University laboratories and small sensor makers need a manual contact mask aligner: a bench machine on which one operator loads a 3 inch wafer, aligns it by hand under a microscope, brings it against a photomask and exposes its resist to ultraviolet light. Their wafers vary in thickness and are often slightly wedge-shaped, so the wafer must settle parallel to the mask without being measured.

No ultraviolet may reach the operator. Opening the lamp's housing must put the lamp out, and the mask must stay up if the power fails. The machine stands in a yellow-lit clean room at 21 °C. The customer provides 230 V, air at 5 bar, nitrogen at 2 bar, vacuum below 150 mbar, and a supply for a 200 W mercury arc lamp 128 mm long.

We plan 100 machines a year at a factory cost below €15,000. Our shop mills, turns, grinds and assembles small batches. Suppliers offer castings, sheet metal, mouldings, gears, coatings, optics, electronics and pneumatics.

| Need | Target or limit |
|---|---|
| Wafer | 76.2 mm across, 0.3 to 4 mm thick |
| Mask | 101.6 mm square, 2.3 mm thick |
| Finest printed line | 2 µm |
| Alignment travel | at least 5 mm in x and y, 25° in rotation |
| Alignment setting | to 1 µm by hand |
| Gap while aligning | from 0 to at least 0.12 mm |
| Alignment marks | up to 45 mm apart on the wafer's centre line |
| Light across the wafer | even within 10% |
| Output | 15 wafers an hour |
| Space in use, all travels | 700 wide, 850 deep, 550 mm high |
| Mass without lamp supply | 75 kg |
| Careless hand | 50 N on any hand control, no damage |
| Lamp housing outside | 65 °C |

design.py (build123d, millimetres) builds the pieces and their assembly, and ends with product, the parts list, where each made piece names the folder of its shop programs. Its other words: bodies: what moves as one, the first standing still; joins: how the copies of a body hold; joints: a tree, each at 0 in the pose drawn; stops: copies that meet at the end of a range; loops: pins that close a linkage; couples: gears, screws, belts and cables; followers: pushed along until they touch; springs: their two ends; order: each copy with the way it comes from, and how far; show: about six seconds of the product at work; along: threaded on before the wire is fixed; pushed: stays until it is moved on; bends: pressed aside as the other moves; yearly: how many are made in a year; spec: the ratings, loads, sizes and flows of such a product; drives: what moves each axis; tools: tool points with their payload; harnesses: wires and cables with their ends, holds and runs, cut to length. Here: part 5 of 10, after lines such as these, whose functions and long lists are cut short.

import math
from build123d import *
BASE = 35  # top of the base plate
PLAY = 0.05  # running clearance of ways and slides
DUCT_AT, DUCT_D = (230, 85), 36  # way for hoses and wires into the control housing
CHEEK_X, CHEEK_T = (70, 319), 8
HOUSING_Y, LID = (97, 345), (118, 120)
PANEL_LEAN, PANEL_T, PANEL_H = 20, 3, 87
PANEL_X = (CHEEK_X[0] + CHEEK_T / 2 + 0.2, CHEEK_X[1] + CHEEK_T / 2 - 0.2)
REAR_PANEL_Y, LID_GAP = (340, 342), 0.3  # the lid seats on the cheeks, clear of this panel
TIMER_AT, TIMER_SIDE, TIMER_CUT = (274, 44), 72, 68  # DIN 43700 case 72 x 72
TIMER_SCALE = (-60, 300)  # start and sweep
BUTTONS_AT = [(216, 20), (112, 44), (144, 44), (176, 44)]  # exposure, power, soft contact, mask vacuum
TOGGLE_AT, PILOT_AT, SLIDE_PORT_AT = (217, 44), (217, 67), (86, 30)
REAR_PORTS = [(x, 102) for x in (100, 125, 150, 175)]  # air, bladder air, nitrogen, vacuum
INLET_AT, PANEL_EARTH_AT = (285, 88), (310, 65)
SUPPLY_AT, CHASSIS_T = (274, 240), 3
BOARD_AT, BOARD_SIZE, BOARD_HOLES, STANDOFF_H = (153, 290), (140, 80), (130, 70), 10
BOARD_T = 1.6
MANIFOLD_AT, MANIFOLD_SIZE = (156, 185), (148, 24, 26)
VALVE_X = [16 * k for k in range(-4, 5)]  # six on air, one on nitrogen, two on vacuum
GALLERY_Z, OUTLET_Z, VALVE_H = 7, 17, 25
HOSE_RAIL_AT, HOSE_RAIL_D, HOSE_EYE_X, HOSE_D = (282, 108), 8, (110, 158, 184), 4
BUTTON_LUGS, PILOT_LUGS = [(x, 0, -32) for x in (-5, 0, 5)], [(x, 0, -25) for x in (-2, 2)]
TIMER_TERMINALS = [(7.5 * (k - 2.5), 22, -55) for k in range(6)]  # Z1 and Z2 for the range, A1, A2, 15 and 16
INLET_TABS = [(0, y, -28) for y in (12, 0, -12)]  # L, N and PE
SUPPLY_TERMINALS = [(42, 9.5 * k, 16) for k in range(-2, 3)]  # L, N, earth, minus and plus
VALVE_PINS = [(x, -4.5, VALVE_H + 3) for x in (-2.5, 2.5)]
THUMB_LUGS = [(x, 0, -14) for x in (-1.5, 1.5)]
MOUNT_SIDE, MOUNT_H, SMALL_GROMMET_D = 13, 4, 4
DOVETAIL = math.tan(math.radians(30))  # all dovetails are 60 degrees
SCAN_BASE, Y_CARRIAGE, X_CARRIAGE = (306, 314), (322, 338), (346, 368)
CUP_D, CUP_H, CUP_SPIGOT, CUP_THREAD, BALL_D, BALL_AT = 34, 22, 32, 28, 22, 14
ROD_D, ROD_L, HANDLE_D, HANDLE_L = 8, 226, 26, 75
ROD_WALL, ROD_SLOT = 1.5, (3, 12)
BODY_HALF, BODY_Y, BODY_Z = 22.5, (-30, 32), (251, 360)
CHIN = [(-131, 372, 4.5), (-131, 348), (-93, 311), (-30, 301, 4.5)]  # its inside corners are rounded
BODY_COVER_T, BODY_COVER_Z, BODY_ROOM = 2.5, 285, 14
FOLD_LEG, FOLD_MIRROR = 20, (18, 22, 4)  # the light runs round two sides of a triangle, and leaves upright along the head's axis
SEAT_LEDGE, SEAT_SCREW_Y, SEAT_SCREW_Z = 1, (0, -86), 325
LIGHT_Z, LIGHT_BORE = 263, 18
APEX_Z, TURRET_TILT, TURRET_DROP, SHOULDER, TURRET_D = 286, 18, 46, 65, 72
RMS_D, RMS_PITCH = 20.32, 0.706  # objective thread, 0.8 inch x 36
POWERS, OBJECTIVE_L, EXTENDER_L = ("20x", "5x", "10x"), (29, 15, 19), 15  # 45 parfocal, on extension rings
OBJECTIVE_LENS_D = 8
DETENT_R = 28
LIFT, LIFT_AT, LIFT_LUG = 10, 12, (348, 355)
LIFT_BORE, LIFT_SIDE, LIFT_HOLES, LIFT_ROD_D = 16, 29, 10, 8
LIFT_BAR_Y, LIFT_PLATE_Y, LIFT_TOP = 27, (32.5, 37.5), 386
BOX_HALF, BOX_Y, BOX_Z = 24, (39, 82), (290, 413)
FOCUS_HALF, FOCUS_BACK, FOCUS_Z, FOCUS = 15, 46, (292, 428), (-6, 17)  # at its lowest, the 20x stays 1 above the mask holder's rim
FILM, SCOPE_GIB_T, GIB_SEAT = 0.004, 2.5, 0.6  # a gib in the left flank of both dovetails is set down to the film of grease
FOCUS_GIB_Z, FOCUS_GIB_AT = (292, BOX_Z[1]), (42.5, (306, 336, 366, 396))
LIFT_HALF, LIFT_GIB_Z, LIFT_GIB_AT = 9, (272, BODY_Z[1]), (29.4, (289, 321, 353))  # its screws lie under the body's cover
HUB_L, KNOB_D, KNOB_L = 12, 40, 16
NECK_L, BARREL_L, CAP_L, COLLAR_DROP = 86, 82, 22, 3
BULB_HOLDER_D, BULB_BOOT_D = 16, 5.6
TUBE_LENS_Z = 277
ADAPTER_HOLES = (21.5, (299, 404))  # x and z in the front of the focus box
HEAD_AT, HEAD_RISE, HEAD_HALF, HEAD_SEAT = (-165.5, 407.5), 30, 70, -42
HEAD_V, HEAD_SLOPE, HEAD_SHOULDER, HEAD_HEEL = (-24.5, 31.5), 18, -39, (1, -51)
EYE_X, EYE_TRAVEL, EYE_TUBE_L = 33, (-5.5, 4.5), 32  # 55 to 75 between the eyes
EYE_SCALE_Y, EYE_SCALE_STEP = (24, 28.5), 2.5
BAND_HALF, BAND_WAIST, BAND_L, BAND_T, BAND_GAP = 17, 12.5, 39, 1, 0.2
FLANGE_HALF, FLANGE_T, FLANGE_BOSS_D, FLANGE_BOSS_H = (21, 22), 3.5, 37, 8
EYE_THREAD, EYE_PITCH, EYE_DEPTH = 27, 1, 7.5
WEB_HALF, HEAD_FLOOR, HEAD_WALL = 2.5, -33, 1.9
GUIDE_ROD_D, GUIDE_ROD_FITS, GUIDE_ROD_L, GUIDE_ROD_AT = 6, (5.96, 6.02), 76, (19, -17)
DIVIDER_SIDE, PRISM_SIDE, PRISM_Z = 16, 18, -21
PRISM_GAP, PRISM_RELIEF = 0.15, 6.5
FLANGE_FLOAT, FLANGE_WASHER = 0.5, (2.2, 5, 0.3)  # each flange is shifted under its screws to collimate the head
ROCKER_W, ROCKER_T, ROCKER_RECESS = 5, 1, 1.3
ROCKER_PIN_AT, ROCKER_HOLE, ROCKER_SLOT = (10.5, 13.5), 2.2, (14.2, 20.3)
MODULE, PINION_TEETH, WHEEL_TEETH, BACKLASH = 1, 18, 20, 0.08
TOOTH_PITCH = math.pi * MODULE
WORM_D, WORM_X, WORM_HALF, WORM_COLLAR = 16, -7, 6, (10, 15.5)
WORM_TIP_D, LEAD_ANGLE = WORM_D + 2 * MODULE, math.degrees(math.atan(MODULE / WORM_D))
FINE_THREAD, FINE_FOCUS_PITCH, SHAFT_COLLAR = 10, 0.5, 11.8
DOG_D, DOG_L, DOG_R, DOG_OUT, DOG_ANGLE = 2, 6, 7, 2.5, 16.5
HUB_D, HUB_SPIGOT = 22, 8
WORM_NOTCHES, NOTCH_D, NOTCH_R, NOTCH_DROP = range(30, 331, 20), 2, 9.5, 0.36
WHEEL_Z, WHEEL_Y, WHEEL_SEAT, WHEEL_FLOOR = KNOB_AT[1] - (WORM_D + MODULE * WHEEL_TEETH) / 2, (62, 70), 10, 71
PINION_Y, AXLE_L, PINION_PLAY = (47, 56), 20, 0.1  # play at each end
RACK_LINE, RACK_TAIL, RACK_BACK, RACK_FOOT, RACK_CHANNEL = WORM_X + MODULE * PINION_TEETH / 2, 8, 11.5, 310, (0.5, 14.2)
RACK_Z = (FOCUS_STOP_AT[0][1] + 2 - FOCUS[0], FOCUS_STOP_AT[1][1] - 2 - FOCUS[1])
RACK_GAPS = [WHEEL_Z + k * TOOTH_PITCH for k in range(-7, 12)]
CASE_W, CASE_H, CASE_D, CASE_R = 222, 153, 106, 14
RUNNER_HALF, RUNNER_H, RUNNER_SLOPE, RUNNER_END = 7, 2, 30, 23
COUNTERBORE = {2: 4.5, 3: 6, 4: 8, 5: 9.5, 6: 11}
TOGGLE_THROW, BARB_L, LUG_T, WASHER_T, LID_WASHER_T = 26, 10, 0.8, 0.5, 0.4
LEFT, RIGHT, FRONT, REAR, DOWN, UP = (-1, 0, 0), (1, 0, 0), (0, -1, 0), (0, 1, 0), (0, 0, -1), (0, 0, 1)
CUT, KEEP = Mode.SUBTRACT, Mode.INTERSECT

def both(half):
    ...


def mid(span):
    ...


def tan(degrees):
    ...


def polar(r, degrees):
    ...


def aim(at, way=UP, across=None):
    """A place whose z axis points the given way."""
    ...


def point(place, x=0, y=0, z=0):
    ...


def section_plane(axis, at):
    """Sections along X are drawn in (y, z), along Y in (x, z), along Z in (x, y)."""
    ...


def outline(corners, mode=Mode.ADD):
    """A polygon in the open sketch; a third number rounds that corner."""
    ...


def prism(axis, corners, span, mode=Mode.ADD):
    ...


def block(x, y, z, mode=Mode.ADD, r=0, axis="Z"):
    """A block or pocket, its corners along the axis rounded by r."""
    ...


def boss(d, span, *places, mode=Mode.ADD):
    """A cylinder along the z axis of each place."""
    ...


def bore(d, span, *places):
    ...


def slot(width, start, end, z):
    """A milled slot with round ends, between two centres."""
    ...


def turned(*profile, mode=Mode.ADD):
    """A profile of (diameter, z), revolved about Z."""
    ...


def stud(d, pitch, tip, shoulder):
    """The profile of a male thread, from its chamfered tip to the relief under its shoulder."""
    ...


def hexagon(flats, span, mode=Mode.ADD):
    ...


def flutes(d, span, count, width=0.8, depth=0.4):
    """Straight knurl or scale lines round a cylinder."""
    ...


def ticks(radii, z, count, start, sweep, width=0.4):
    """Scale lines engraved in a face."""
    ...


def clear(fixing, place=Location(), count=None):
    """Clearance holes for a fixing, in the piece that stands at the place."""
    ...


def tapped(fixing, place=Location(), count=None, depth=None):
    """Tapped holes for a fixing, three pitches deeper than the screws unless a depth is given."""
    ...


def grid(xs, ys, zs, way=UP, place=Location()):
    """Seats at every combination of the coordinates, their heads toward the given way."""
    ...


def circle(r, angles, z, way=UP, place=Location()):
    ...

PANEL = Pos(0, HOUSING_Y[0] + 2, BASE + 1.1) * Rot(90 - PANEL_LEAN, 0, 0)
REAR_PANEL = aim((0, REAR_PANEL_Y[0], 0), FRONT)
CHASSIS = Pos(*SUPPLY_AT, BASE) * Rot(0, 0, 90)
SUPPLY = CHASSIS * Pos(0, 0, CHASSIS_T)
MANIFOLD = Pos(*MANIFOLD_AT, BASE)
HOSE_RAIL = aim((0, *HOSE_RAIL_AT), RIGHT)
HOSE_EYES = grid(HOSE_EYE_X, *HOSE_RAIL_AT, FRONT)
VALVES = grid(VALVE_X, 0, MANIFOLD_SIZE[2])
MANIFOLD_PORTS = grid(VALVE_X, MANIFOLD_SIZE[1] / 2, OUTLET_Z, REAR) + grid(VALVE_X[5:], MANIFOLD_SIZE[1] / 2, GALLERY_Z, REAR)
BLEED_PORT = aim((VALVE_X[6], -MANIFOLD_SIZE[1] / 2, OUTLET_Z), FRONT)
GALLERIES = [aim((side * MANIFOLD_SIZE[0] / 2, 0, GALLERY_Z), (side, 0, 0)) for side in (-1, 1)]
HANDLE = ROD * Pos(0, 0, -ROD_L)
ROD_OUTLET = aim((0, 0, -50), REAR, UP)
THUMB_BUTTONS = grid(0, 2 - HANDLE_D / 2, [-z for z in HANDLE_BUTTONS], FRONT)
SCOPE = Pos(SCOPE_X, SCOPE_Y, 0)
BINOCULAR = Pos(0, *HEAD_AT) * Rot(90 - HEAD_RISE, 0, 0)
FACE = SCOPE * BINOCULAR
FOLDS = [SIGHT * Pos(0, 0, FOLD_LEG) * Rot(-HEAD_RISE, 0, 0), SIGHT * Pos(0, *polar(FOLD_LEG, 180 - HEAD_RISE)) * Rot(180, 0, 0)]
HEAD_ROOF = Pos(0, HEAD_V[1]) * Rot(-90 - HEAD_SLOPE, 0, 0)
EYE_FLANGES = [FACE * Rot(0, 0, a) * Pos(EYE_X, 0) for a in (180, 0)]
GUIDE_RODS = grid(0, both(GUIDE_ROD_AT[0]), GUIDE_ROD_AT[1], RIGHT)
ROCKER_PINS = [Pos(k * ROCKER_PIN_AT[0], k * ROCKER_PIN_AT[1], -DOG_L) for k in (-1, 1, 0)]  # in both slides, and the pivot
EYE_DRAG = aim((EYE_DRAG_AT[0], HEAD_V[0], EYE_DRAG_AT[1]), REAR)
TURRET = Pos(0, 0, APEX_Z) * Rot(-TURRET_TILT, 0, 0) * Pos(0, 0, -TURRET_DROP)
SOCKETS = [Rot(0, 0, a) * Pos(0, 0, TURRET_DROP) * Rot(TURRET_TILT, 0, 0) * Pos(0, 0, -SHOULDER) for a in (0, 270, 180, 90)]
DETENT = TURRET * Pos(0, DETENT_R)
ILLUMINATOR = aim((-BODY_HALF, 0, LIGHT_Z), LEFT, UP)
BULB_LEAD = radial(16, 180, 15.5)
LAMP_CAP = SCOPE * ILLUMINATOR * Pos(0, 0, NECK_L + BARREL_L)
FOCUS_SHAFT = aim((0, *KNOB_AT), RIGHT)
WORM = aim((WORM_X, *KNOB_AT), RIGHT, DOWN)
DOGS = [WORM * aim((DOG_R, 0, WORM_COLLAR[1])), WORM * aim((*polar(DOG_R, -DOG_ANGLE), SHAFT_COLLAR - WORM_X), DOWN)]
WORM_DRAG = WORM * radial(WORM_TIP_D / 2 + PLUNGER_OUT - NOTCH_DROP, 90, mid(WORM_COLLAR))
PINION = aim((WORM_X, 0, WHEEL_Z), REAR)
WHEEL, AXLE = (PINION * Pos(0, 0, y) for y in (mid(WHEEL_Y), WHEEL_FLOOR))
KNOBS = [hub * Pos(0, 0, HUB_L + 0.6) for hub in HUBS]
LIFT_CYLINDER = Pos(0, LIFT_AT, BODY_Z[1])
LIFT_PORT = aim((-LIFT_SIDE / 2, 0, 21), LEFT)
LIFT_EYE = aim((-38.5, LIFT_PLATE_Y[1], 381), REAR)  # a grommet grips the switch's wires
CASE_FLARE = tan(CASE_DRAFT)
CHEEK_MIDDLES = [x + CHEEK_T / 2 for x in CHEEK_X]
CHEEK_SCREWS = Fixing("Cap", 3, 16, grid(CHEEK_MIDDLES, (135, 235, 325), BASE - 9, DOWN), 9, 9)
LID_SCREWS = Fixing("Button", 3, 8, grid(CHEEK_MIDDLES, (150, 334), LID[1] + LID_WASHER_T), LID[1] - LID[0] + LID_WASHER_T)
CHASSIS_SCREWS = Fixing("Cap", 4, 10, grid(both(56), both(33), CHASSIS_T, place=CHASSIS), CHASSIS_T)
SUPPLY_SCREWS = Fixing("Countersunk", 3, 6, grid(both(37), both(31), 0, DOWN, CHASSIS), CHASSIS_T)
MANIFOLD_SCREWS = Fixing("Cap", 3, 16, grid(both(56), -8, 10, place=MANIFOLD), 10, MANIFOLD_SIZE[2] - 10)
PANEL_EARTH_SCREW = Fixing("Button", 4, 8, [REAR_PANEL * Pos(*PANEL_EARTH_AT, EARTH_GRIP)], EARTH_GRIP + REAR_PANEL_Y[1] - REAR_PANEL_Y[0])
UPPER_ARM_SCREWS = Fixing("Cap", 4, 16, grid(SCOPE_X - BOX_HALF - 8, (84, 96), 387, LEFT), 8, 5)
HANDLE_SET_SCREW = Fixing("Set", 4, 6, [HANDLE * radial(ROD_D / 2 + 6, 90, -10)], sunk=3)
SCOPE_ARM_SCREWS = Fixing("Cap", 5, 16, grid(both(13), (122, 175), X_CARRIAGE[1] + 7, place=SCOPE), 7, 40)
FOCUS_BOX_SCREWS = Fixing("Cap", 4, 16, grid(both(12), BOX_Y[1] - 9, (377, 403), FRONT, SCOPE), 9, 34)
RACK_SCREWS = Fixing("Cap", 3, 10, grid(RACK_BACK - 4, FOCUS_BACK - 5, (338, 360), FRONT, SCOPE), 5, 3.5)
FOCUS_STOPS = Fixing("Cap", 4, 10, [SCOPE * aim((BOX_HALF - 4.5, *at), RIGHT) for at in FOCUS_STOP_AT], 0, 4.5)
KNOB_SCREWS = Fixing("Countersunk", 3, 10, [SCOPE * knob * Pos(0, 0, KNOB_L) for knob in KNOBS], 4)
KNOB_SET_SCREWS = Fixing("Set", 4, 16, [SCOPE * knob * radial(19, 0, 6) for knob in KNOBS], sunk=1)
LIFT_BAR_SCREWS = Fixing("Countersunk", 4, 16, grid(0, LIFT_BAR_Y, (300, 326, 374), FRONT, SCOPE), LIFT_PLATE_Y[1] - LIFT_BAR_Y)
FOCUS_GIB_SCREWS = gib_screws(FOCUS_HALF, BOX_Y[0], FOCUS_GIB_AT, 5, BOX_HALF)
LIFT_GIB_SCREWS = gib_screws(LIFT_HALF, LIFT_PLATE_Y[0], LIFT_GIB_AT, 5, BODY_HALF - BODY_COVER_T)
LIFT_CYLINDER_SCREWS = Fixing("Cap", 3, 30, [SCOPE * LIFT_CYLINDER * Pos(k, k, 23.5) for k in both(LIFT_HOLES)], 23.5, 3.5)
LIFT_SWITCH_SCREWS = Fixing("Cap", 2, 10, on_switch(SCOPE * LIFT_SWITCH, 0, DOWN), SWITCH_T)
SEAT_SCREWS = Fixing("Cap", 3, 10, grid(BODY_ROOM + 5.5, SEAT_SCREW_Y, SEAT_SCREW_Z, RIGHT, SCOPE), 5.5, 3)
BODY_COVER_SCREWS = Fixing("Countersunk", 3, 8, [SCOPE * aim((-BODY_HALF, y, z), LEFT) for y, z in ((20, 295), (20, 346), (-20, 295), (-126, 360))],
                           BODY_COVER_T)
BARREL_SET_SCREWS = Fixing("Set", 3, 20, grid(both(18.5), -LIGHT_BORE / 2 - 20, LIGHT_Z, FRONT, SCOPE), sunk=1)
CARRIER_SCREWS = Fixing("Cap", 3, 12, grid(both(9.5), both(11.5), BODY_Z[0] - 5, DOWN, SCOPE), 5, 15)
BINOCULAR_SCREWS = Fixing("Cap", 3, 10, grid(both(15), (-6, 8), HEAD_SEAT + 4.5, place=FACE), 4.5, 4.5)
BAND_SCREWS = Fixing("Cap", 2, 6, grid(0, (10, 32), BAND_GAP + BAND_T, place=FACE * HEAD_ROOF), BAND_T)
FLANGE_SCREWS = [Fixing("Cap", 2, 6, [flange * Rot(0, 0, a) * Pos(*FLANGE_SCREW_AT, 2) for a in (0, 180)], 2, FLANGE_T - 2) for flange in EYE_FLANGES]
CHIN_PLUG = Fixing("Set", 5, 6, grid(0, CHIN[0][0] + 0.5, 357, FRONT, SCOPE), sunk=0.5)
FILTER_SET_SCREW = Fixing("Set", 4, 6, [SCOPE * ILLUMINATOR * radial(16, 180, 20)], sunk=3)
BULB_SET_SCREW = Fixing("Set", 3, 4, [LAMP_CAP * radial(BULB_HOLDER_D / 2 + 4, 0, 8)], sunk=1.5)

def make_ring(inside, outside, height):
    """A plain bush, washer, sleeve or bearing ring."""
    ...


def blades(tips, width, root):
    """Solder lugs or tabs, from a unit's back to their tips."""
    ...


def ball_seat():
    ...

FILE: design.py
def make_pivot_cup():
    with BuildPart() as cup:
        turned((29, -4), (CUP_SPIGOT + 0.07, -4), (CUP_SPIGOT + 0.07, 0), (CUP_D, 0), (CUP_D, CUP_H), (CUP_THREAD, CUP_H), (CUP_THREAD, BALL_AT - 1),
               (16.5, BALL_AT - 1), (16.5, BALL_AT - 8))
        ball_seat()
    return cup.part


def make_cup_ring():
    """Screws into the lower cup, M28 x 1, and lets the rod through."""
    with BuildPart() as ring:
        turned((16.5, BALL_AT + 2), *stud(CUP_THREAD, 1, BALL_AT + 2, CUP_H), (CUP_D, CUP_H), (CUP_D, CUP_H + 2), (22, CUP_H + 2), (16.5, BALL_AT + 8))
        ball_seat()
    return ring.part


def make_cup_lid():
    with BuildPart() as lid:
        turned((18, BALL_AT + 2), *stud(CUP_THREAD, 1, BALL_AT + 2, CUP_H), (CUP_D, CUP_H), (CUP_D, CUP_H + 7), (CUP_D + 1.5, CUP_H + 7),
               (CUP_D + 1.5, CUP_H + 9, 0.8), (0, CUP_H + 9), (0, CUP_H + 5), (18, CUP_H + 5))
        ball_seat()
    return lid.part


def make_sliding_ball(hole=ROD_D + PLAY):
    with BuildPart() as ball:
        Sphere(BALL_D / 2)
        block(both(BALL_D), both(BALL_D), both(10), KEEP)
        bore(hole, both(10))
    return ball.part


def make_top_ball():
    return make_sliding_ball(ROD_D)


def make_scan_rod():
    """A tube; the buttons' wires leave it by a slot between the cups."""
    with BuildPart() as rod:
        with Locations((0, 0, -ROD_L - 20)):
            add(make_ring(ROD_D - 2 * ROD_WALL, ROD_D, ROD_L + 28))
        with BuildSketch(Plane(ROD_OUTLET)):
            SlotOverall(ROD_SLOT[1], ROD_SLOT[0])
        extrude(amount=ROD_D / 2, mode=CUT)
    return rod.part

def make_scan_handle():
    with BuildPart() as handle:
        turned((ROD_D + PLAY, 0), (HANDLE_D, 0, 3), (HANDLE_D, -HANDLE_L, 3), (14, -HANDLE_L), (14, -22), (ROD_D + PLAY, -22))
        bore(7, (-6, 0), *THUMB_BUTTONS)
        bore(12, (0, 3), *THUMB_BUTTONS)
        tapped(HANDLE_SET_SCREW, HANDLE, depth=11)
    return handle.part


def make_thumb_switch():
    with BuildPart() as switch:
        turned((0, -11), (6, -11), (6, -5), (7, -5), (7, 0), (10, 0), (10, 2.5), (6.05, 2.5), (6.05, -2), (0, -2))
        blades(THUMB_LUGS, 1.6, -11)
    return switch.part


def make_thumb_button():
    with BuildPart() as button:
        turned((0, -1), (6, -1), (6, 7, 1), (0, 7))
    return button.part


# Microscope


def make_scope_arm():
    with BuildPart() as arm:
        prism("X", [(BOX_Y[1], X_CARRIAGE[1]), (212, X_CARRIAGE[1]), (212, X_CARRIAGE[1] + 3), (95, BOX_Z[1]), (BOX_Y[1], BOX_Z[1])], both(BOX_HALF))
        clear(SCOPE_ARM_SCREWS, SCOPE)
        tapped(FOCUS_BOX_SCREWS, SCOPE)
        tapped(UPPER_ARM_SCREWS, SCOPE)
    return arm.part


def dovetail(half, neck, tip, gib=0):
    """A dovetail's section in plan: half its width at the neck, widening toward the tip, with room for a gib at the left."""
    wide = half + abs(tip - neck) * DOVETAIL
    return [(-half - gib, neck), (half, neck), (wide, tip), (-wide - gib, tip)]


def make_scope_gib(half, neck, edges, span, fixing):
    """Takes the play and the wear out of a dovetail"""
    face = [(-half - FILM - abs(y - neck) * DOVETAIL, y) for y in edges]
    with BuildPart() as gib:
        prism("Z", face + [(x - SCOPE_GIB_T + 0.1, y) for x, y in reversed(face)], span)
        bore(3, (-fixing.length, 0), *fixing.seen_from(SCOPE, None))
    return gib.part


def make_focus_gib():
    return make_scope_gib(FOCUS_HALF, BOX_Y[0], (BOX_Y[0] + 0.1, FOCUS_BACK - 0.2), FOCUS_GIB_Z, FOCUS_GIB_SCREWS)


def make_lift_gib():
    return make_scope_gib(LIFT_HALF, LIFT_PLATE_Y[0], (BODY_Y[1] - 0.1, LIFT_BAR_Y + 0.2), LIFT_GIB_Z, LIFT_GIB_SCREWS)


def make_focus_box():
    (front, rear), (low, top) = BOX_Y, BOX_Z
    with BuildPart() as box:
        prism("X", [(front, low), (rear - 12, low), (rear, low + 20), (rear, top), (front, top)], both(BOX_HALF))
        prism("Z", dovetail(FOCUS_HALF + FILM, front, FOCUS_BACK + FILM, SCOPE_GIB_T), BOX_Z, CUT)
        block(RACK_CHANNEL, (front, PINION_Y[1] + 1), BOX_Z, CUT)
        bore(HUB_D, both(BOX_HALF), FOCUS_SHAFT)
        bore(MODULE * (WHEEL_TEETH + 3), (front, WHEEL_FLOOR), PINION)
        bore(5, (0, rear - WHEEL_FLOOR), AXLE)
        bore(4, (0, 10), WORM_DRAG)
        bore(2, (-3, 0), *grid(both(ADAPTER_HOLES[0]), front, ADAPTER_HOLES[1], FRONT))
        tapped(FOCUS_GIB_SCREWS, SCOPE)
        clear(FOCUS_BOX_SCREWS, SCOPE)
        bore(COUNTERBORE[4], (0, FOCUS_STOPS.sunk), *FOCUS_STOPS.seen_from(SCOPE, 2))
        tapped(FOCUS_STOPS, SCOPE, depth=6)
    return box.part


def make_focus_slide():
    with BuildPart() as slide:
        prism("Z", dovetail(FOCUS_HALF - (BOX_Y[0] - LIFT_PLATE_Y[1]) * DOVETAIL, LIFT_PLATE_Y[1], FOCUS_BACK), FOCUS_Z)
        clear(RACK_SCREWS, SCOPE)
        tapped(LIFT_BAR_SCREWS, SCOPE, depth=9)
        for x, z, d in ((0, 395, 9), (0, 414, 4), (9, 417, 3)):  # for other microscopes' adapters
            bore(d, (LIFT_PLATE_Y[1], FOCUS_BACK), aim((x, 0, z), REAR))
    return slide.part


def tooth_gap(line, at):
    """A gap between two rack teeth, as (height, along) about the pitch line."""
    half, flank = (TOOTH_PITCH / 2 + BACKLASH) / 2, tan(20) * MODULE
    return [(line + depth * MODULE, at + side * (half + depth * flank)) for depth, side in ((1.2, -1), (1.2, 1), (-1.25, 1), (-1.25, -1))]


def gear_section(teeth):
    """Involute teeth of 20 degrees, the first on the x axis."""
    pitch_r = MODULE * teeth / 2
    base_r, tip_r, root_r = pitch_r * math.cos(math.radians(20)), pitch_r + MODULE, pitch_r - 1.25 * MODULE

    def half_tooth(r):
        pressure = math.acos(base_r / r)
        return 90 / teeth + math.degrees(tan(20) - math.radians(20) - math.tan(pressure) + pressure)

    radii = [base_r + (tip_r - base_r) * k / 4 for k in range(5)]
    with BuildSketch() as tooth:
        with BuildLine():
            for side in (1, -1):
                Line(polar(root_r - 0.5, side * half_tooth(base_r)), polar(base_r, side * half_tooth(base_r)))
                Spline(*[polar(r, side * half_tooth(r)) for r in radii])
            Line(*[polar(root_r - 0.5, a) for a in both(half_tooth(base_r))])
            ThreePointArc(polar(tip_r, -half_tooth(tip_r)), (tip_r, 0), polar(tip_r, half_tooth(tip_r)))
        make_face()
    with BuildSketch() as section:
        Circle(root_r)
        with PolarLocations(0, teeth):
            add(tooth.sketch)
    return section.sketch


def make_focus_rack(gaps=RACK_GAPS):
    """The ends of its raised back meet the two stop screws."""
    tip, (low, top) = RACK_LINE - MODULE, RACK_Z
    with BuildPart() as rack:
        with BuildSketch(section_plane("Y", PINION_Y[1])):
            outline([(tip, RACK_FOOT), (RACK_TAIL, RACK_FOOT), (RACK_TAIL, low, 1.5), (RACK_BACK, low), (RACK_BACK, top), (tip, top)])
            for z in gaps:
                outline([(RACK_LINE - height, along) for height, along in tooth_gap(0, z)], CUT)
        extrude(amount=PINION_Y[1] - FOCUS_BACK, dir=FRONT)
        tapped(RACK_SCREWS, SCOPE)
    return rack.part


def make_focus_pinion():
    """Turns on a shoulder screw; the worm wheel is pressed onto its rear end."""
    (front, back), head, seat = PINION_Y, WHEEL_FLOOR - AXLE_L + PINION_PLAY, WHEEL_SEAT + 0.04
    end = WHEEL_FLOOR - PINION_PLAY
    with BuildPart() as pinion:
        extrude(Pos(0, 0, front) * gear_section(PINION_TEETH), amount=back - front)
        turned((0, back), (13, back), (13, WHEEL_Y[0]), (seat, WHEEL_Y[0]), (seat, WHEEL_Y[1]), (seat - 0.6, end), (0, end))
        bore(6 + PLAY, (front, WHEEL_FLOOR))
        bore(10.5, (front, head))
    return pinion.part


def make_worm_wheel():
    half = (WHEEL_Y[1] - WHEEL_Y[0]) / 2
    twist = math.degrees(half * tan(LEAD_ANGLE) / (MODULE * WHEEL_TEETH / 2))
    with BuildPart() as wheel:
        loft([Pos(0, 0, side * half) * Rot(0, 0, side * twist) * gear_section(WHEEL_TEETH) for side in (-1, 1)], ruled=True)
        turned((0, -half), (WHEEL_SEAT + 1, -half), (WHEEL_SEAT, 0.5 - half), (WHEEL_SEAT, half), (0, half), mode=CUT)
    return wheel.part


def make_focus_worm(turns=range(-3, 3), notches=WORM_NOTCHES):
    """One start, right hand; its bore is the nut of the fine thread."""
    (low, top), neck = WORM_COLLAR, 13
    with BuildPart() as groove:
        with BuildLine():
            Helix(TOOTH_PITCH, TOOTH_PITCH, WORM_D / 2)
        with BuildSketch(Plane.XZ):
            outline(tooth_gap(WORM_D / 2, 0))
        sweep(is_frenet=True)
    with BuildPart() as worm:
        turned((FINE_THREAD, -WORM_HALF), (neck, -WORM_HALF), (WORM_TIP_D, 1 - WORM_HALF), (WORM_TIP_D, WORM_HALF - 1), (neck, WORM_HALF), (neck, top),
               (FINE_THREAD, top))
        for turn in turns:
            add(Pos(0, 0, turn * TOOTH_PITCH) * groove.part, mode=CUT)
        turned((neck, low), (WORM_TIP_D, low), (WORM_TIP_D, top), (neck, top))
        for notch in circle(NOTCH_R, notches, 0):
            bore(NOTCH_D, WORM_COLLAR, notch)
        bore(DOG_D, (DOG_OUT - DOG_L - 1, 0), WORM.inverse() * DOGS[0])
    return worm.part


def make_focus_shaft():
    """Its collar takes the worm's thrust to the right hub."""
    d, end, hub = 7.97, BOX_HALF + HUB_L + 12.6, BOX_HALF - HUB_SPIGOT - PLAY
    with BuildPart() as shaft:
        turned((0, -end), (d - 1, -end), (d, 0.5 - end), (d, -hub), *stud(FINE_THREAD, FINE_FOCUS_PITCH, -hub, SHAFT_COLLAR), (WORM_TIP_D, SHAFT_COLLAR),
               (WORM_TIP_D, hub), (d, hub), (d, end - 0.5), (d - 1, end), (0, end))
        bore(DOG_D, (-DOG_L, 0), FOCUS_SHAFT.inverse() * DOGS[1])
        for side in (1, -1):
            block((3, 5), both(4), (side * (end - 11.5), side * end), CUT)
            bore(3, (side * (end - 8), side * end))
    return shaft.part


def make_focus_hub():
    seat = HUB_D + 0.06
    with BuildPart() as hub:
        turned((8, 0.2 - HUB_SPIGOT), (8.4, -HUB_SPIGOT), (HUB_D - 1, -HUB_SPIGOT), (seat, 1 - HUB_SPIGOT), (seat, 0), (32, 0), (32, HUB_L - 0.5), (31, HUB_L),
               (8, HUB_L))
    return hub.part


def make_focus_knob():
    with BuildPart() as knob:
        turned((0, 0), (KNOB_D - 2, 0), (KNOB_D, 1), (KNOB_D - 1, KNOB_L, 1.5), (0, KNOB_L))
        bore(8, (0, 12))
        clear(KNOB_SCREWS, SCOPE * KNOBS[0], 1)
        tapped(KNOB_SET_SCREWS, SCOPE * KNOBS[0], 1, depth=17)
    return knob.part


def make_lift_plate():
    with BuildPart() as plate:
        prism("Y", [(-BODY_HALF, 262), (BODY_HALF, 262), (BODY_HALF, LIFT_TOP), (-42, LIFT_TOP), (-42, 372), (-BODY_HALF, 372, 3)], LIFT_PLATE_Y)
        clear(LIFT_BAR_SCREWS, SCOPE)
        tapped(LIFT_SWITCH_SCREWS, SCOPE, depth=5)
        bore(SMALL_GROMMET_D, both(5), LIFT_EYE)
    return plate.part


def make_lift_bar():
    """The body's dovetail; the lift cylinder's rod stands on its lug."""
    with BuildPart() as bar:
        prism("Z", dovetail(LIFT_HALF, LIFT_PLATE_Y[0], LIFT_BAR_Y), (270, LIFT_TOP))
        block(both(4.5), (LIFT_AT - 4, LIFT_BAR_Y), LIFT_LUG)
        bore(4, LIFT_LUG, Pos(0, LIFT_AT))
        clear(LIFT_BAR_SCREWS, SCOPE)
    return bar.part


def make_lift_cylinder():
    with BuildPart() as body:
        block(both(LIFT_SIDE / 2), both(LIFT_SIDE / 2), (0, 27), r=2.5)
        bore(LIFT_BORE, (5, 9 + LIFT))
        bore(LIFT_ROD_D + PLAY, (0, 5))
        bore(5, (-5, 0), LIFT_PORT)
        clear(LIFT_CYLINDER_SCREWS, SCOPE * LIFT_CYLINDER)
    return body.part


def make_lift_rod():
    seat = LIFT_LUG[1] - BODY_Z[1]
    with BuildPart() as rod:
        turned((0, seat - 6), (4, seat - 6), (4, seat), (LIFT_ROD_D, seat), (LIFT_ROD_D, 5 + LIFT), (LIFT_BORE - PLAY, 5 + LIFT),
               (LIFT_BORE - PLAY, 9 + LIFT), (0, 9 + LIFT))
    return rod.part


def body_outline(bottom):
    seat = [point(BINOCULAR, 0, v, HEAD_SEAT)[1:] for v in (14, -12)]
    return [(BODY_Y[0], bottom), (BODY_Y[1], bottom), (BODY_Y[1], BODY_Z[1]), (-55, BODY_Z[1]), *seat, *CHIN]


def make_scope_body():
    room = [(14, 308, 5), (14, 330, 5), (-18, 348, 5), (-56, 354, 5), (-107, 383, 5), (-121, 364, 5), (-121, 346, 5), (-91, 315, 5), (-45, 308, 5)]
    with BuildPart() as body:
        prism("X", body_outline(BODY_Z[0]), both(BODY_HALF))
        block((-BODY_HALF, BODY_COVER_T - BODY_HALF), (-140, BODY_Y[1]), (BODY_COVER_Z, 400), CUT)
        prism("X", room, (-BODY_HALF, BODY_ROOM), CUT)
        bore(16, (BODY_Z[0], TUBE_LENS_Z))
        bore(14, (BODY_Z[0], 312))
        bore(LIGHT_BORE, (-2 * BODY_HALF, 0), ILLUMINATOR)
        bore(16, (HEAD_SEAT - 26, HEAD_SEAT), BINOCULAR)
        prism("Z", dovetail(LIFT_HALF + FILM, LIFT_PLATE_Y[0], LIFT_BAR_Y - FILM, SCOPE_GIB_T), BODY_Z, CUT)
        block(both(5.5), (LIFT_AT - 7, BODY_Y[1]), (LIFT_LUG[0] - LIFT - 1, BODY_Z[1]), CUT, r=3)
        for fixing in (BODY_COVER_SCREWS, CARRIER_SCREWS, BINOCULAR_SCREWS, LIFT_CYLINDER_SCREWS, BARREL_SET_SCREWS, LIFT_GIB_SCREWS):
            tapped(fixing, SCOPE)
        tapped(CHIN_PLUG, SCOPE, depth=11)
        clear(SEAT_SCREWS, SCOPE)
    return body.part


def make_body_cover():
    with BuildPart() as cover:
        prism("X", body_outline(BODY_COVER_Z + 0.2), (-BODY_HALF, BODY_COVER_T - BODY_HALF))
        clear(BODY_COVER_SCREWS, SCOPE)
    return cover.part


def make_mirror_seat():
    """Both mirrors are cemented to it by an edge; their faces lie on its ledges, which set the angle between them"""
    corners = [(12, 315, 2), (12, 330.5, 2), (-10, 343, 2), (-32, 330, 6), (-91, 330, 3), (-91, 320, 3), (-45, 315, 5)]
    with BuildPart() as seat:
        prism("X", corners, (FOLD_MIRROR[0] / 2 - SEAT_LEDGE, BODY_ROOM))
        with Locations(*FOLDS):
            Box(FOLD_MIRROR[0], 250, 30, align=(Align.CENTER, Align.CENTER, Align.MIN), mode=CUT)
        tapped(SEAT_SCREWS, SCOPE)
    return seat.part


def make_splitter_plug():
    """Carries the beam splitter into the light path; its head is the cap on the body's right side."""
    with BuildPart() as plug:
        turned((0, 6 - BODY_HALF), (LIGHT_BORE - 1, 6 - BODY_HALF), (LIGHT_BORE - 0.03, 6.5 - BODY_HALF), (LIGHT_BORE - 0.03, 0), (24, 0), (24, 1), (23, 1.5),
               (0, 1.5))
    return plug.part


def make_turret_carrier():
    with BuildPart() as carrier:
        boss(TURRET_D - 8, (PLAY, 25), TURRET)
        prism("X", [(-17.5 - (BODY_Z[0] - 225) * tan(TURRET_TILT), 225), (30, 225), (30, BODY_Z[0]), (-17.5, BODY_Z[0])], both(14), KEEP)
        boss(TURRET_D - 8, (PLAY, 2.4), TURRET)
        bore(16, (225, BODY_Z[0]))
        bore(5, (0, 12), TURRET)
        bore(4, (0, 10), DETENT)
        clear(CARRIER_SCREWS, SCOPE)
    return carrier.part


def make_turret():
    def cone(d):
        return (d, TURRET_DROP - SHOULDER / math.cos(math.radians(TURRET_TILT)) + d / 2 * tan(TURRET_TILT) - 0.3)

    with BuildPart() as turret:
        turned((6.05, 0), (TURRET_D - 7, 0), (TURRET_D - 7, 2), (TURRET_D - 1, 2), (TURRET_D, 1.5), cone(TURRET_D), cone(10.5), (10.5, -11.9),
               (6.05, -11.9))  # rim knurled
        for socket in SOCKETS:
            bore(25, (-5, 0), socket)
            bore(RMS_D, (0, 6), socket)
            bore(15, (0, 22), socket)
        with PolarLocations(DETENT_R, 4):
            Cone(0, 1.2, 0.7, align=(Align.CENTER, Align.CENTER, Align.MAX), mode=CUT)
    return turret.part


def make_plunger_sleeve():
    with BuildPart() as sleeve:
        turned((2.55, 0.2), (4, 0.2), (4, 9.2), (0, 9.2), (0, 2.6), (2.55, 2.6))
    return sleeve.part


def make_extender():
    with BuildPart() as ring:
        turned((16, 4.5), (RMS_D, 4.5), (RMS_D, 0), (23, 0), (23, -EXTENDER_L), (RMS_D, -EXTENDER_L), (RMS_D, 6 - EXTENDER_L), (16, 6 - EXTENDER_L))
        flutes(23, (-5, -1), 36, 0.8, 0.3)
    return ring.part


def make_objective(length, nose):
    with BuildPart() as objective:
        turned((14, 4.5), (RMS_D, 4.5), (RMS_D, 0), (24, 0), (24, -7), (21, -7), (21, 6 - length), (nose + 2, 1 - length),
               (nose, -length), (7, -length), (7, 1 - length), (OBJECTIVE_LENS_D + PLAY, 1 - length), (OBJECTIVE_LENS_D + PLAY, 5 - length), (14, 0))
        flutes(24, (-7, 0), 36, 0.8, 0.3)
    return objective.part


def make_dust_cap():
    with BuildPart() as cap:
        turned((17, 4), (RMS_D, 4), (RMS_D, 0), (24, 0), (24, -3, 0.6), (0, -3), (0, -1), (17, -1))
    return cap.part


def on_roof(z, over=0):
    """The point (y, z) at that depth on the head's sloping top, or so far above it."""
    return (HEAD_V[1] + z * tan(HEAD_SLOPE) + over / math.cos(math.radians(HEAD_SLOPE)), z)


def make_binocular_head():
    """A foot, the bottom wall, and the web that holds the guide rods and the dividing prism"""
    low, bottom, window = HEAD_V[0] - PLAY, HEAD_V[0] - HEAD_WALL, DIVIDER_SIDE / 2
    with BuildPart() as head:
        prism("X", [(bottom, BAND_GAP), (*on_roof(BAND_GAP, BAND_GAP), 1.5), (*on_roof(HEAD_SHOULDER, BAND_GAP), 3), (14.5, HEAD_SEAT),
                    (bottom, HEAD_SEAT, 2)], both(BODY_HALF))
        for side in (1, -1):
            prism("X", [(low, 1), (low, HEAD_FLOOR, 3.2), (HEAD_V[1] + 1, HEAD_FLOOR), (HEAD_V[1] + 1, 1)], (side * WEB_HALF, side * BODY_HALF), CUT)
        block(both(WEB_HALF), both(window + PLAY / 2), (PRISM_Z - window - 3.2, PRISM_Z + window + 3.2), CUT, r=3.2, axis="X")
        block(both(WEB_HALF), both(FLANGE_HALF[1] - 3), (-ROCKER_RECESS, 1), CUT)
        bore(14, (HEAD_SEAT, PRISM_Z))
        bore(GUIDE_ROD_D, both(WEB_HALF), *GUIDE_RODS)
        bore(DOG_D, (-1, DOG_L), ROCKER_PINS[2])
        with BuildSketch(Plane(EYE_DRAG * Pos(mid(EYE_TRAVEL), 0))):
            SlotCenterToCenter(EYE_TRAVEL[1] - EYE_TRAVEL[0] - 0.2, 4.2)
        extrude(amount=-HEAD_WALL, mode=CUT)
        clear(BINOCULAR_SCREWS, FACE)
        tapped(BAND_SCREWS, FACE)
    return head.part


def make_eye_slide(n):
    """The left (0) or right (1) half of the head; its nose runs under the band."""
    side, low, floor = 2 * n - 1, HEAD_V[0], HEAD_FLOOR + BAND_GAP
    nose, step = WEB_HALF - EYE_TRAVEL[0], BODY_HALF + BAND_GAP - EYE_TRAVEL[0]
    face = [(low, 0, 1), (*on_roof(0), 1)]
    half = PRISM_SIDE / 2
    pocket, bottom, top = (0, side * (EYE_X + half + 0.2)), PRISM_Z - half - 1, PRISM_Z + half
    with BuildPart() as slide:
        prism("X", [*face, (*on_roof(HEAD_SHOULDER), 3), (*HEAD_HEEL, 3), (low, HEAD_SEAT, 2)], (side * step, side * HEAD_HALF))
        prism("X", [*face, on_roof(floor), (low, floor, 3.5)], (side * nose, side * step))
        block(pocket, (-half, half + PRISM_GAP), (bottom, top), CUT)  # the prism is cemented against the lower pad, which squares it
        for z in (bottom, top - PRISM_RELIEF):
            block(pocket, both(half + 4.5), (z, z + PRISM_RELIEF), CUT, r=3.1, axis="X")
        block(both(BAND_HALF), both(FLANGE_HALF[1]), (-ROCKER_RECESS, 0), CUT, r=3.2)
        bore(16, (PRISM_Z, 0), Pos(side * EYE_X, 0))
        bore(GUIDE_ROD_D, both(GUIDE_ROD_L / 2 - EYE_TRAVEL[0] + 2), *GUIDE_RODS)
        bore(DOG_D, (-1, DOG_L), ROCKER_PINS[n])
        tapped(FLANGE_SCREWS[n], FACE)
    return slide.part


def eye_scale():
    """Lines for 55 to 75 between the eyes, read at the band's edge."""
    return [[(EYE_TRAVEL[0] - BAND_HALF + k * EYE_SCALE_STEP, y, 0) for y in (EYE_SCALE_Y[0], EYE_SCALE_Y[1] - 2 * (k % 2))] for k in range(5)]


def make_left_eye_slide():
    with BuildPart() as slide:
        add(make_eye_slide(0))
        for ends in eye_scale():
            slot(1, *ends, (-0.3, 0))
    return slide.part


def make_right_eye_slide():
    with BuildPart() as slide:
        add(make_eye_slide(1))
        bore(3, (0, 7), EYE_DRAG)
    return slide.part


def make_guide_rod():
    """Pressed into the web at its middle"""
    (d, seat), end = GUIDE_ROD_FITS, GUIDE_ROD_L / 2
    half = [(0, end), (d - 1, end), (d, end - 0.5), (d, WEB_HALF), (seat, WEB_HALF)]
    with BuildPart() as rod:
        turned(*half, *[(across, -z) for across, z in reversed(half)])
    return rod.part


def make_eye_rocker():
    """Its two slots take the slides' pins"""
    with BuildPart() as rocker:
        with BuildSketch():
            SlotCenterToCenter(2 * ROCKER_SLOT[1], ROCKER_W)
            Circle(ROCKER_HOLE / 2, mode=CUT)
            with PolarLocations(mid(ROCKER_SLOT), 2):
                SlotCenterToCenter(ROCKER_SLOT[1] - ROCKER_SLOT[0], ROCKER_HOLE, mode=CUT)
        extrude(amount=ROCKER_T)
    return rocker.part


def make_head_band():
    """Covers the gap between the slides, in front and on top."""
    bottom = HEAD_V[0] - HEAD_WALL

    def skin(over, r):
        return [(bottom, over), (*on_roof(over, over), r), point(HEAD_ROOF, 0, BAND_L, over)[1:]]

    with BuildPart() as band:
        prism("X", [*skin(BAND_GAP, BAND_T), *reversed(skin(BAND_GAP + BAND_T, 2 * BAND_T))], both(BAND_HALF))
        for side in (1, -1):
            block((side * BAND_WAIST, side * BODY_HALF), (bottom - 2, FLANGE_HALF[1] + 0.5), (0, FLANGE_T), CUT, r=0.5)
        clear(BAND_SCREWS, FACE)
    return band.part


def make_eye_flange():
    """Its inner side is relieved underneath to pass over the band"""
    (half_x, half_y), top, seats = FLANGE_HALF, FLANGE_BOSS_H, FLANGE_SCREWS[0].seen_from(EYE_FLANGES[0], None)
    with BuildPart() as flange:
        block(both(half_x), both(half_y), (0, FLANGE_T), r=1.5)
        turned((0, 0), (FLANGE_BOSS_D, 0), (FLANGE_BOSS_D, top - 1.5), (FLANGE_BOSS_D - 3, top), (0, top))
        block((-half_x, BAND_WAIST + BAND_GAP + FLANGE_FLOAT - EYE_TRAVEL[0] - EYE_X), both(half_y), (0, BAND_T + 2 * BAND_GAP), CUT)
        bore(EYE_THREAD, (0, top))
        bore(FLANGE_SCREWS[0].d + 2 * FLANGE_FLOAT, (-FLANGE_T, 0), *seats)
        bore(FLANGE_WASHER[1] + 2 * FLANGE_FLOAT, (-FLANGE_WASHER[2], FLANGE_T), *seats)
    return flange.part


def make_eye_prism():
    half = PRISM_SIDE / 2
    with BuildPart() as glass:
        prism("Y", [(-half, -half), (half, half), (-half, half)], both(half))
    return glass.part


def make_eye_tube():
    """Takes a standard 23.2 mm eyepiece."""
    with BuildPart() as tube:
        turned((23.2, -EYE_DEPTH), *stud(EYE_THREAD, EYE_PITCH, -EYE_DEPTH, 0), (30, 0), (30, 2), (28, 2),
               (28, EYE_TUBE_L - 12), (30, EYE_TUBE_L - 11), (30, EYE_TUBE_L - 1), (28, EYE_TUBE_L), (23.2, EYE_TUBE_L))
    return tube.part


def make_eyepiece():
    with BuildPart() as eyepiece:
        turned((20, -25), (23.15, -25), (23.15, 0), (27, 0), (27, 5), (25, 6), (25, 23, 1.5), (17, 23), (14, 20), (14, 17), (12, 17), (20, 0))
    return eyepiece.part


def make_illuminator_neck():
    """From the body's left face, z outward."""
    with BuildPart() as neck:
        turned((14, -8), (LIGHT_BORE, -8), (LIGHT_BORE, 0), (19.97, 0), (19.97, 62), (22, 63), (22, 80), (28, 81), (28, NECK_L),
               *reversed(stud(22, 1, NECK_L + 6, NECK_L)), (17, NECK_L + 6), (17, 70), (14, 68))
    return neck.part


def make_filter_collar():
    with BuildPart() as collar:
        turned((0, 0), (30, 0), (30, 20), (28, 20), (28, 22), (30, 22), (30, 42), (29, 44), (0, 44))
        bore(20, (0, 44), Pos(COLLAR_DROP, 0))
        tapped(FILTER_SET_SCREW, SCOPE * ILLUMINATOR * Pos(-COLLAR_DROP, 0), depth=10)
    return collar.part


def make_illuminator_tube():
    with BuildPart() as tube:
        turned((22, 0), (26, 0), (26, 49), (24.5, 49), (24.5, 51.5), (26, 51.5), (26, BARREL_L), (22, BARREL_L), (22, BARREL_L - 9), (18, BARREL_L - 9),
               (18, 8.5), (22, 8.5))
    return tube.part


def make_illuminator_cap():
    """The bulb's holder slides in from the end, its lead along a slot, and a set screw holds it."""
    bore_d, lead = BULB_HOLDER_D + 0.1, BULB_LEAD.position.Z
    with BuildPart() as cap:
        turned((bore_d, -6), *stud(22, 1, -6, 0), (27, 0), (27, 20), (23, CAP_L), (bore_d, CAP_L))
        block((-15, 0), both(3), (lead, CAP_L), CUT)
        bore(6, (-12, 0), BULB_LEAD)
        tapped(BULB_SET_SCREW, LAMP_CAP, depth=7)
    return cap.part


def make_bulb():
    with BuildPart() as bulb:
        turned((0, -36), (15, -36, 7), (15, -16, 5), (9, -12), (9, -8), (0, -8))
    return bulb.part


def make_bulb_holder():
    """With a boot on its lead."""
    with BuildPart() as holder:
        turned((0, -8), (BULB_HOLDER_D, -8), (BULB_HOLDER_D, CAP_L, 1), (0, CAP_L))
        boss(BULB_BOOT_D, (-10, 0), BULB_LEAD)
    return holder.part

# Control housing


def make_cheek(inward):
    """A side of the control housing, grooved for both panels on the face that looks inward (1 or -1)."""
    groove = (0, inward * CHEEK_T / 2)
    with BuildPart() as cheek:
        prism("X", [(HOUSING_Y[0], BASE), (HOUSING_Y[1], BASE), (HOUSING_Y[1], LID[0]), (HOUSING_Y[0] + (LID[0] - BASE) * tan(PANEL_LEAN), LID[0])],
              both(CHEEK_T / 2))
        prism("X", [point(PANEL, 0, s, t)[1:] for s, t in ((-5, 0.1), (95, 0.1), (95, -PANEL_T - 0.1), (-5, -PANEL_T - 0.1))], groove, CUT)
        block(groove, (REAR_PANEL_Y[0] - 0.1, REAR_PANEL_Y[1] + 0.1), (BASE, LID[0]), CUT)
        bore(HOSE_RAIL_D + 0.1, groove, HOSE_RAIL)
        tapped(CHEEK_SCREWS, Pos(CHEEK_MIDDLES[0], 0), 3)
        tapped(LID_SCREWS, Pos(CHEEK_MIDDLES[0], 0), 2)
    return cheek.part


def make_right_cheek():
    return make_cheek(-1)


def make_left_cheek():
    with BuildPart() as cheek:
        add(make_cheek(1))
        bore(DUCT_D, both(CHEEK_T), aim((0, *DUCT_AT), RIGHT))
    return cheek.part


def make_hose_rail():
    """Lies between the cheeks and carries the feed hoses over the relay board"""
    with BuildPart() as rail:
        boss(HOSE_RAIL_D, PANEL_X)
        chamfer(rail.edges().filter_by(GeomType.CIRCLE), 0.5)
        bore(HOSE_D - 0.1, both(HOSE_RAIL_D), *[HOSE_RAIL.inverse() * eye for eye in HOSE_EYES])
    return rail.part


def make_control_lid():
    with BuildPart() as lid:
        block((CHEEK_X[0] + 0.2, CHEEK_X[1] + CHEEK_T), (HOUSING_Y[0] + (LID[0] - BASE) * tan(PANEL_LEAN), HOUSING_Y[1]), LID, r=1)
        clear(LID_SCREWS)
    return lid.part


def make_front_panel():
    (x, y), depth = TIMER_AT, (-PANEL_T, 0)
    with BuildPart() as panel:
        block(PANEL_X, (0, PANEL_H), depth)
        block((x - TIMER_CUT / 2, x + TIMER_CUT / 2), (y - TIMER_CUT / 2, y + TIMER_CUT / 2), depth, CUT)
        bore(16.2, depth, *[Pos(*at) for at in BUTTONS_AT])
        bore(8.2, depth, Pos(*PILOT_AT), Pos(*SLIDE_PORT_AT))
        bore(6.2, depth, Pos(*TOGGLE_AT))
    return panel.part


def make_rear_panel():
    (x, z), depth = INLET_AT, (REAR_PANEL_Y[0] - REAR_PANEL_Y[1], 0)
    with BuildPart() as panel:
        block(PANEL_X, (BASE, LID[0] - LID_GAP), depth)
        block((x - 23.75, x + 23.75), (z - 13.75, z + 13.75), depth, CUT, r=1)  # IEC C14 inlet with switch and fuse
        bore(8.2, depth, *[Pos(*at) for at in REAR_PORTS])
        clear(PANEL_EARTH_SCREW, REAR_PANEL)
        for vent in range(200, 248, 8):
            slot(3, (vent, 60), (vent, 105), depth)
    return panel.part


def make_supply_chassis():
    with BuildPart() as chassis:
        block(both(62), both(41), (0, CHASSIS_T), r=3)
        clear(CHASSIS_SCREWS, CHASSIS)
        clear(SUPPLY_SCREWS, CHASSIS)
    return chassis.part


def make_power_supply():
    with BuildPart() as supply:
        prism("Y", [(-49.5, 0), (49.5, 0), (49.5, 16), (32.5, 16), (32.5, 30), (-49.5, 30)], both(41))
        tapped(SUPPLY_SCREWS, SUPPLY)
        for x, y, z in SUPPLY_TERMINALS:
            boss(3.5, (0, LUG_T), Pos(x, y, z))
            boss(6, (LUG_T, 3), Pos(x, y, z))
            for barrier in both(4.75):
                block((32.5, 47), (y + barrier - 0.5, y + barrier + 0.5), (z, z + 6))
    return supply.part


def make_mains_inlet():
    with BuildPart() as inlet:
        block(both(15.5), both(25.75), (0, 3), r=2)
        block(both(13.6), both(23.6), (-24, 0), r=2)
        prism("Y", [(-14.2, -2.05), (14.2, -2.05), (13, -8), (-13, -8)], both(4))  # snaps
        block(both(12), (-21.5, -5.5), (-14, 3), CUT, r=2)
        block(both(10), (7, 21), (3, 6), r=1)
        with Locations(*INLET_TABS):
            Box(4.8, 0.8, 8)
    return inlet.part


def make_relay_board():
    with BuildPart() as board:
        block(both(BOARD_SIZE[0] / 2), both(BOARD_SIZE[1] / 2), (0, BOARD_T))
        bore(3.2, (0, BOARD_T), *grid(both(BOARD_HOLES[0] / 2), both(BOARD_HOLES[1] / 2), 0))
    return board.part


def make_manifold():
    """Each cartridge valve joins the gallery beneath it to the outlet at its side."""
    length, width, height = MANIFOLD_SIZE
    with BuildPart() as manifold:
        block(both(length / 2), both(width / 2), (0, height))
        bore(8.5, (-length / 2 - VALVE_X[5] - 4, 0), GALLERIES[0])  # air
        bore(8.5, (VALVE_X[7] - length / 2 - 4, 0), GALLERIES[1])  # vacuum
        bore(10, (-7, 0), *GALLERIES)
        bore(8, (-12, 0), *VALVES)
        bore(3, (GALLERY_Z - height - 1, 0), *VALVES)
        bore(5, (-5.5, 0), *MANIFOLD_PORTS, BLEED_PORT)
        bore(2.5, (-width / 2, 0), *MANIFOLD_PORTS, BLEED_PORT)
        clear(MANIFOLD_SCREWS, MANIFOLD)
    return manifold.part


def make_valve():
    """Its third port is the barb on top, behind the two solder pins."""
    with BuildPart() as valve:
        turned((0, -12), (5, -12), (5, -6), (8, -6), (8, 0), (14, 0), (14, VALVE_H, 1), (2.8, VALVE_H), (2.8, VALVE_H + 6), (0, VALVE_H + 6))
        boss(1, (-3, 1), *[Pos(*pin) for pin in VALVE_PINS])
    return valve.part


def make_bulkhead(tail=2.5):
    """The tail is that of its inner barb."""
    way = tail - 0.8
    with BuildPart() as union:
        turned((way, -16), (tail, -16), (tail + 0.6, -13.5), (tail, -13.5), (tail, -9), (8, -9), (8, 1), (2.5, 1), (2.5, 7.5), (3.1, 7.5), (2.5, 10), (way, 10))
        hexagon(11, (0, 3))
        bore(way, (0, 3))
    return union.part


def make_bleed_nozzle():
    with BuildPart() as nozzle:
        turned((2, -3.5), (5, -3.5), (5, 0), (2, 0))
        hexagon(7, (0, 2))
        bore(0.4, (0, 2))
    return nozzle.part


def make_timer():
    with BuildPart() as timer:
        block(both(TIMER_SIDE / 2), both(TIMER_SIDE / 2), (0, 4), r=3)
        block(both(TIMER_SIDE / 2 - 2), both(TIMER_SIDE / 2 - 2), (3, 4), CUT, r=2)
        block(both(TIMER_CUT / 2 - 0.2), both(TIMER_CUT / 2 - 0.2), (-26, 0), r=1)
        block(both(25), (-8, 30), (-55, -26), r=2)
        prism("Y", [(-TIMER_CUT / 2 - 0.5, -PANEL_T - 0.05), (TIMER_CUT / 2 + 0.5, -PANEL_T - 0.05), (TIMER_CUT / 2 - 1, -12), (1 - TIMER_CUT / 2, -12)],
              both(6))  # snaps
        turned((0, 3), (63, 3), (62, 8), (58, 8), (57, 5), (0, 5))
        ticks((22, 27), 5, 31, *TIMER_SCALE)
        bore(6.05, (-6, 5))
        boss(4, (3, 4.5), Pos(27, -28))
        for x, y, z in TIMER_TERMINALS:
            bore(3, (z, z + 8), Pos(x, y))
            bore(4.5, (-3, 0), aim((x, 30, z + 4), REAR))
    return timer.part


def make_timer_knob():
    with BuildPart() as knob:
        turned((0, -5.95), (6, -5.95), (6, 5.1), (26, 5.1), (26, 9), (20, 10), (19, 19), (16, 19), (16, 18), (0, 18))
        prism("Z", [(0, -3), (23, -0.8), (23, 0.8), (0, 3)], (5.6, 7.5))
    return knob.part


def make_timer_cap():
    with BuildPart() as cap:
        boss(16, (18, 19.3))
    return cap.part


def make_button_body():
    with BuildPart() as body:
        block(both(14), both(10), (0, 5), r=3)
        block(both(10), both(7.5), (1, 5), CUT, r=2)
        boss(16, (-26, 0))
        blades(BUTTON_LUGS, 2.8, -26)  # common, contact with the lamp's plus, and the lamp's minus
    return body.part


def make_button_cap():
    with BuildPart() as cap:
        block(both(9.95), both(7.45), (3, 8), r=2)
        fillet(cap.edges().group_by(Axis.Z)[-1], 0.8)
    return cap.part


def make_pilot_lamp():
    with BuildPart() as lamp:
        turned((0, -20), (8, -20), (8, 0), (10.5, 0), (10.5, 2), (8, 2), (8, 5, 2.5), (0, 5))
        blades(PILOT_LUGS, 2, -20)
    return lamp.part


def make_toggle_body(bush, wall, case, tails, tail_d):
    """A toggle switch or valve, from the panel's face; its case seats behind the wall, and ends in lugs or barbs."""
    with BuildPart() as body:
        block(both(case[0] / 2), both(case[1] / 2), (-wall - case[2], -wall), r=1)
        boss(bush, (-wall, 6))
        boss(tail_d, (-6, 0), *grid(0, tails, -wall - case[2]))
        turned((0, 3), (2.6, 3), (4.4, 6), (0, 6), mode=CUT)
        with Locations((0, 0, 3)):
            Sphere(2.05, mode=CUT)
    return body.part


def make_toggle_lever():
    with BuildPart() as lever:
        turned((0, 0), (2, 0), (3.2, 14, 1.2), (0, 14))
        Sphere(2)
    return lever.part


# Pneumatic box


def case_section(z, inset):
    grow = -z * CASE_FLARE - inset
    with BuildSketch(Plane.XY.offset(z)) as section:
        RectangleRounded(CASE_W + 2 * grow, CASE_H + 2 * grow, CASE_R + grow)
    return section.sketch


def case_body(back, inset):
    """The case's outside from its face on z = 0 to its back, or, set in by the wall, its room."""
    with BuildPart() as body:
        loft([case_section(z, inset) for z in (-inset, back)])
        fillet(body.edges().group_by(Axis.Z)[-1], 7 - inset)
    return body.part


def runner_section(x, height):
    """A runner for the feet, with sloped sides"""
    root, crest = (RUNNER_HALF + (RUNNER_H - h) / tan(RUNNER_SLOPE) for h in (0, height))
    return [(x + side, -CASE_H / 2 - h) for side, h in ((-root, 0), (-crest, height), (crest, height), (root, 0))]
